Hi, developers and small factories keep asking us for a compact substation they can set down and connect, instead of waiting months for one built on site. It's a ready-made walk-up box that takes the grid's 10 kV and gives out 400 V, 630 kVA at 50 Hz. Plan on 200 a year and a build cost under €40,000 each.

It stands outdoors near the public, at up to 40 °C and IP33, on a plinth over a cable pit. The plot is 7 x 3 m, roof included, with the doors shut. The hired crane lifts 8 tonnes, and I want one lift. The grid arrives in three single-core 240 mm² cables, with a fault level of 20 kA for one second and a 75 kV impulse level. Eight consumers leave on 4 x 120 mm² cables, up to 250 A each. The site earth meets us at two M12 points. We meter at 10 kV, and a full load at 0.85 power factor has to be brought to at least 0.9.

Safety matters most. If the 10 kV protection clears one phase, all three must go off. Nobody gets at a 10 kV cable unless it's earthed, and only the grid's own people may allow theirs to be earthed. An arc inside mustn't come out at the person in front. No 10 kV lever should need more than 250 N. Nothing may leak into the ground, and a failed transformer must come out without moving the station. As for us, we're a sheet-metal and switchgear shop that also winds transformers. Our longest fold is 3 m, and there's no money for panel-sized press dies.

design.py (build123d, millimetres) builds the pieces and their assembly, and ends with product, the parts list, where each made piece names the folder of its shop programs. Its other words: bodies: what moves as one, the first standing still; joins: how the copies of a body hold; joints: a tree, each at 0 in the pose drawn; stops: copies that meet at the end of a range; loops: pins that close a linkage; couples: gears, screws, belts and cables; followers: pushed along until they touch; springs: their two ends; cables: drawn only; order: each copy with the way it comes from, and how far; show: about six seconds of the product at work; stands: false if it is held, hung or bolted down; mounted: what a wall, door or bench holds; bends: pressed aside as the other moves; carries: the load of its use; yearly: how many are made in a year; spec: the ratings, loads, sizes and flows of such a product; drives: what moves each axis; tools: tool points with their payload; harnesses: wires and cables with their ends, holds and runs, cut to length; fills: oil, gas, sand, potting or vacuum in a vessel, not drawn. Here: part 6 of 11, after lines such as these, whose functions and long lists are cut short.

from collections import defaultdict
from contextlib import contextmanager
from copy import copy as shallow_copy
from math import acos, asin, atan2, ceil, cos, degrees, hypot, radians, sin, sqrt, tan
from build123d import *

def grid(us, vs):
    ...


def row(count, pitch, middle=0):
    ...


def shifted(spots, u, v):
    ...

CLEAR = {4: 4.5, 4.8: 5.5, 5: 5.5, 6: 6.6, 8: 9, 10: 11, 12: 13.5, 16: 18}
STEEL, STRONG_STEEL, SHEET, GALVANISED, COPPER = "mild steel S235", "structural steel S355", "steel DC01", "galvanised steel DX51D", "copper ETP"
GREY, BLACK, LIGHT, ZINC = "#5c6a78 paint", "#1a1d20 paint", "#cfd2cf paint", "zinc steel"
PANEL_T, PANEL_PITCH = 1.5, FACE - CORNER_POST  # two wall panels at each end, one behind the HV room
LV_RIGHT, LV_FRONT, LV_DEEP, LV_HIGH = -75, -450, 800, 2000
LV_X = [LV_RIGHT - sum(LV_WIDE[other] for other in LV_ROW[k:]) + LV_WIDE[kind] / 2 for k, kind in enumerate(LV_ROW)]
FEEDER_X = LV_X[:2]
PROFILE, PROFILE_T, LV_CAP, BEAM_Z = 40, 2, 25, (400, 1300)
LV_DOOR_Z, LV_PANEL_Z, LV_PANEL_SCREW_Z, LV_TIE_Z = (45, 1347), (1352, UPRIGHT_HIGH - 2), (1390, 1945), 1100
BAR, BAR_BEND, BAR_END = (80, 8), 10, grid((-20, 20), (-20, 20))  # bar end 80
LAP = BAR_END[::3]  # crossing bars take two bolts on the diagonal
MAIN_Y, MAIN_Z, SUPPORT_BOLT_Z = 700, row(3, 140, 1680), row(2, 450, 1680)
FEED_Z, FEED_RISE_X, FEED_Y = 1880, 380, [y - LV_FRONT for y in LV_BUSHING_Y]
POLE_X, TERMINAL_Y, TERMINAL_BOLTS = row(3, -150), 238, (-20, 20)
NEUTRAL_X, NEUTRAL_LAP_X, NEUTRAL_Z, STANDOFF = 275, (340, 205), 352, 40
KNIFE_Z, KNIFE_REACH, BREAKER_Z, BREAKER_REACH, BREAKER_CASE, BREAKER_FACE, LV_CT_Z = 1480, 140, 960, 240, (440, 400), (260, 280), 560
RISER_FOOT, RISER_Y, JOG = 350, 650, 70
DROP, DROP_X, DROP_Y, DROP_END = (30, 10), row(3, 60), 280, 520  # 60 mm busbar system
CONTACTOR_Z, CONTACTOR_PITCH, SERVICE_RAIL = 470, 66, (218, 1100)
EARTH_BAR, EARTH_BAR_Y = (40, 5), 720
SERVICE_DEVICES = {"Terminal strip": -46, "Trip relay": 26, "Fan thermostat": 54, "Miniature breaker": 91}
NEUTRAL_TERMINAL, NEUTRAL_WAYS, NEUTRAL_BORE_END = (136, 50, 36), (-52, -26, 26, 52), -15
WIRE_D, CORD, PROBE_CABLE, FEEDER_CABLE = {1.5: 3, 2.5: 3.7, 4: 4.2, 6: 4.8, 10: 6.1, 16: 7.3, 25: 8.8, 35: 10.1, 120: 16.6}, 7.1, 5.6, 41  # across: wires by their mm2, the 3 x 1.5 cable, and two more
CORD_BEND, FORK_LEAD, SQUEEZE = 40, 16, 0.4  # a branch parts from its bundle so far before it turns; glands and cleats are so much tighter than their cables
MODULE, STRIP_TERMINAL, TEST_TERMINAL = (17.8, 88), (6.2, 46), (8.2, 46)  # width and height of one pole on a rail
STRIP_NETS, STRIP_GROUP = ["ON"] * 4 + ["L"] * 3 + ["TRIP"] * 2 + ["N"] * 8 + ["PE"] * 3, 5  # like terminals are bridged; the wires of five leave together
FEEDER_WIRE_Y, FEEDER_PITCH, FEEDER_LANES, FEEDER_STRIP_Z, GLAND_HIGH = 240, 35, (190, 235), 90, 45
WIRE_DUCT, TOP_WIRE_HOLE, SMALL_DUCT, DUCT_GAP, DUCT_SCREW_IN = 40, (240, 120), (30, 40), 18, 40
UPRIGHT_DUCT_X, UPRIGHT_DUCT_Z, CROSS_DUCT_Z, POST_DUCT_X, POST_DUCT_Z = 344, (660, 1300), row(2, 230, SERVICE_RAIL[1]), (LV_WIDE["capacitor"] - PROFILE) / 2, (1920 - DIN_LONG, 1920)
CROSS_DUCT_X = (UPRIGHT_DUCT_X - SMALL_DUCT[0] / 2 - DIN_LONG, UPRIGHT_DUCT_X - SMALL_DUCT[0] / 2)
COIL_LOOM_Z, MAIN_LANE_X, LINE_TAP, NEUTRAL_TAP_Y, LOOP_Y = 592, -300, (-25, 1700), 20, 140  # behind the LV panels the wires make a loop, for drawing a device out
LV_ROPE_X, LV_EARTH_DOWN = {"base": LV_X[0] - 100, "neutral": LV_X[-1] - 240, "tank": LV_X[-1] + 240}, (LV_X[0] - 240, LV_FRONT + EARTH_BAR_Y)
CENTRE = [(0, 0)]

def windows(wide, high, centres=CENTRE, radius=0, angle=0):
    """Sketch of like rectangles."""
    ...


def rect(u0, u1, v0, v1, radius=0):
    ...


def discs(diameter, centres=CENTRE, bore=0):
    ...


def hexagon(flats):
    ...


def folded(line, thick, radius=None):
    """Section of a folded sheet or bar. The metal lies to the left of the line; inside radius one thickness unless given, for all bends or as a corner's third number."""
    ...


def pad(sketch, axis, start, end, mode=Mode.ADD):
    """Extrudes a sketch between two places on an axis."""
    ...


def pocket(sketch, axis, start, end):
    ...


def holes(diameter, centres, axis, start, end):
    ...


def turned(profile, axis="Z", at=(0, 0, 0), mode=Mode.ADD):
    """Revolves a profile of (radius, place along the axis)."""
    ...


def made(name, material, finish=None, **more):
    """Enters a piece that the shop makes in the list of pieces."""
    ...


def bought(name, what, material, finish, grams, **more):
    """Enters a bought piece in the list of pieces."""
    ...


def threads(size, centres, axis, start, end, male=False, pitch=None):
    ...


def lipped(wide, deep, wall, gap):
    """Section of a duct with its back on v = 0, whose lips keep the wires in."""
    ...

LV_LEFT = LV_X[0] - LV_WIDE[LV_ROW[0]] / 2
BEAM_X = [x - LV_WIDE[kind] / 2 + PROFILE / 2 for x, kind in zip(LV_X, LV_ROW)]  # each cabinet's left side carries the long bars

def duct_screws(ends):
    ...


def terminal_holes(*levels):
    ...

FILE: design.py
@made("Breaker bar", COPPER, "copper")
def make_breaker_bar():
    low, high = BREAKER_Z + BREAKER_REACH, KNIFE_Z - KNIFE_REACH
    with BuildPart() as part:
        pad(rect(*row(2, BAR[0]), low - 20, high + 20), "Y", TERMINAL_Y - BAR[1], TERMINAL_Y)
        terminal_holes(low, high)
    return part.part


def riser(phase):
    """From the breaker, under the mounting plate and up to a main bar."""
    z, head, front, lap = MAIN_Z[::-1][phase], BREAKER_Z - BREAKER_REACH, TERMINAL_Y - BAR[1], MAIN_Y - BAR[1]
    with BuildPart() as part:
        pad(folded([(front, head + 20), (front, RISER_FOOT), (RISER_Y, RISER_FOOT), (RISER_Y, z - JOG), (MAIN_Y, z - JOG), (MAIN_Y, z + BAR[0] / 2)], BAR[1], BAR_BEND), "X", *row(2, BAR[0]))
        holes(CLEAR[12], shifted(LAP, 0, z), "Y", lap, MAIN_Y)
        terminal_holes(head)
    return part.part


@made("Riser A", COPPER, "copper")
def make_riser_a():
    return riser(0)


@made("Riser B", COPPER, "copper")
def make_riser_b():
    return riser(1)


@made("Riser C", COPPER, "copper")
def make_riser_c():
    return riser(2)


def drop_bar(phase):
    z, lap = MAIN_Z[::-1][phase], MAIN_Y - DROP[1]
    with BuildPart() as part:
        pad(folded([(lap, z + 20), (lap, z + 5 - JOG), (DROP_Y, z + 5 - JOG), (DROP_Y, DROP_END)], DROP[1], 12), "X", *row(2, DROP[0]))
        holes(CLEAR[10], [(0, z)], "Y", lap, MAIN_Y)
    return part.part


@made("Drop bar A", COPPER, "copper")
def make_drop_bar_a():
    return drop_bar(0)


@made("Drop bar B", COPPER, "copper")
def make_drop_bar_b():
    return drop_bar(1)


@made("Drop bar C", COPPER, "copper")
def make_drop_bar_c():
    return drop_bar(2)


@made("Main bar", COPPER, "copper")
def make_main_bar():
    """Punched for all three phases."""
    with BuildPart() as part:
        pad(rect(LV_LEFT + 15, LV_X[-1] + POLE_X[0] + BAR[0] / 2, *row(2, BAR[0])), "Y", 0, BAR[1])
        holes(CLEAR[10], grid([x + u for x in LV_X[:-1] for u in DROP_X], [0]), "Y", 0, BAR[1])
        holes(CLEAR[12], [bolt for x in POLE_X for bolt in shifted(LAP, LV_X[-1] + x, 0)], "Y", 0, BAR[1])
    return part.part


@made("Neutral drop", COPPER, "copper")
def make_neutral_drop():
    (top, foot), low = NEUTRAL_LAP_X, NEUTRAL_Z + 2 * BAR[1]
    with BuildPart() as part:
        pad(folded([(top + BAR[0] / 2, FEED_Z), (NEUTRAL_X, FEED_Z), (NEUTRAL_X, low), (foot - BAR[0] / 2, low)], BAR[1], BAR_BEND), "Y", *row(2, BAR[0]))
        holes(CLEAR[12], shifted(LAP, top, 0) + shifted(LAP, foot, 0), "Z", NEUTRAL_Z, FEED_Z)
    return part.part


NEUTRAL_TAP, EARTH_BAR_TAP = [(LV_X[-1] + MAIN_LANE_X, NEUTRAL_TAP_Y)], [(LV_X[-1] + MAIN_LANE_X, 0)]


@made("Neutral bar", COPPER, "copper", threads=threads(5, NEUTRAL_TAP, "Z", BAR[1], 0))
def make_neutral_bar():
    lap = LV_X[-1] + NEUTRAL_LAP_X[1]
    with BuildPart() as part:
        pad(rect(LV_LEFT + 6, lap + BAR[0] / 2, *row(2, BAR[0])), "Z", 0, BAR[1])
        holes(CLEAR[8], grid(BEAM_X, [0]), "Z", 0, BAR[1])
        holes(CLEAR[12], shifted(LAP, lap, 0) + grid([*FEEDER_X, LV_ROPE_X["neutral"]], [0]), "Z", 0, BAR[1])
        holes(5, NEUTRAL_TAP, "Z", 0, BAR[1])
    return part.part


@made("Earth bar", COPPER, "copper", threads=threads(5, EARTH_BAR_TAP, "Z", -EARTH_BAR[1], 0))
def make_earth_bar():
    with BuildPart() as part:
        pad(rect(LV_LEFT + 6, LV_RIGHT - 120, *row(2, EARTH_BAR[0])), "Z", -EARTH_BAR[1], 0)
        holes(CLEAR[8], grid(BEAM_X, [0]), "Z", -EARTH_BAR[1], 0)
        holes(CLEAR[12], grid(LV_ROPE_X.values(), [0]), "Z", -EARTH_BAR[1], 0)
        holes(5, EARTH_BAR_TAP, "Z", -EARTH_BAR[1], 0)
    return part.part


@bought("Cable gland", "polyamide cable gland M50 x 1.5 with strain relief, cables 34 to 42", "PA6 V0", "#8f959b plastic", 95, threads=threads(50, CENTRE, "Z", 0, -14, male=True, pitch=1.5))
def make_cable_gland():
    with BuildPart() as part:
        turned([(0, -14), (25, -14), (25, 0), (28, 0), (28, GLAND_HIGH, 6), (0, GLAND_HIGH)])  # gland M50
        for faces in ((0, 8), (16, 34)):
            pad(hexagon(60), "Z", *faces)
        holes(FEEDER_CABLE - SQUEEZE, CENTRE, "Z", -14, GLAND_HIGH)
    return part.part


@bought("Gland nut", "polyamide lock nut M50 x 1.5 for a cable gland", "PA6 V0", "#8f959b plastic", 11, threads=threads(50, CENTRE, "Z", 0, 8, pitch=1.5))
def make_gland_nut():
    with BuildPart() as part:
        pad(hexagon(60), "Z", 0, 8)
        holes(50, CENTRE, "Z", 0, 8)
    return part.part


@bought("Neutral terminal", "tinned four-way screw terminal for 120 mm2, 1000 A, tapped M12", "brass CW617N", ZINC, 1600, threads=threads(12, CENTRE, "Z", 0, -27))
def make_neutral_terminal():
    long, wide, high = NEUTRAL_TERMINAL
    with BuildPart() as part:
        pad(windows(long, wide, radius=3), "Z", -high, 0)
        holes(18, grid(NEUTRAL_WAYS, [-high / 2]), "Y", NEUTRAL_BORE_END, wide / 2)
        pad(discs(16, grid(NEUTRAL_WAYS, [0])), "Z", -high - 6, -high)  # clamping screws
        for x in NEUTRAL_WAYS:
            pocket(Pos(x, 0) * hexagon(8), "Z", -high - 6, -high)
        holes(12, CENTRE, "Z", -30, 0)
    return part.part


DUCT_Z = LV_PANEL_SCREW_Z[1]
DUCT_SCREWS = grid((BEAM_X[0], BEAM_X[2], LV_RIGHT - PROFILE / 2), [DUCT_Z])


@bought("Wire duct", "open wiring duct 40 x 40 with retaining lips, 2790 long", "PVC", "#8f959b plastic", 900)
def make_wire_duct():
    half, ends = WIRE_DUCT / 2, (LV_LEFT + 5, LV_RIGHT - 5)
    with BuildPart() as part:
        pad(folded(shifted([(WIRE_DUCT, 9), (WIRE_DUCT, half), (0, half), (0, -half), (WIRE_DUCT, -half), (WIRE_DUCT, -9)], PROFILE, DUCT_Z), PANEL_T), "X", *ends)
        holes(CLEAR[4.8], DUCT_SCREWS, "Y", PROFILE, PROFILE + PANEL_T)
        pocket(rect(*row(2, SMALL_DUCT[0], LV_X[2] + POST_DUCT_X), PROFILE + 4, PROFILE + WIRE_DUCT), "Z", DUCT_Z - half, DUCT_Z)  # broken out over the post duct
    return part.part


SMALL_DUCT_KIND = "open wiring duct 30 x 40 with retaining lips and break-out fingers"
SERVICE_X = {piece: SERVICE_RAIL[0] + x for piece, x in SERVICE_DEVICES.items()}
STRIP_GROUP_X = row(len(STRIP_NETS) // STRIP_GROUP, STRIP_GROUP * STRIP_TERMINAL[0], SERVICE_X["Terminal strip"])


def small_duct(ends, notches=(), wide=0):
    """Its fingers are broken out where wires leave."""
    with BuildPart() as part:
        pad(lipped(*SMALL_DUCT, PANEL_T, DUCT_GAP), "Z", *ends)
        holes(CLEAR[4.8], grid([0], duct_screws(ends)), "Y", 0, PANEL_T)
        for middle in notches:
            pocket(rect(6, SMALL_DUCT[1], *row(2, wide, middle)), "X", *row(2, SMALL_DUCT[0]))
    return part.part


@bought("Short duct", f"{SMALL_DUCT_KIND}, 220 long", "PVC", "#8f959b plastic", 45)
def make_short_duct():
    return small_duct(CROSS_DUCT_X, [*STRIP_GROUP_X, *list(SERVICE_X.values())[1:]], 16)


@bought("Long duct", f"{SMALL_DUCT_KIND}, 640 long", "PVC", "#8f959b plastic", 145)
def make_long_duct():
    return small_duct(UPRIGHT_DUCT_Z, [*CROSS_DUCT_Z, SERVICE_RAIL[1]], SMALL_DUCT[0])


# ======================================================================== Assembly, in the order of the work

PLACES, BODIES = defaultdict(list), defaultdict(list, station=[])
JOINS, JOINTS, STOPS, LOOPS, COUPLES, FOLLOWERS, SPRINGS, BENDS, DRIVES, CABLES, HARNESSES, ORDER = ([] for _ in range(12))
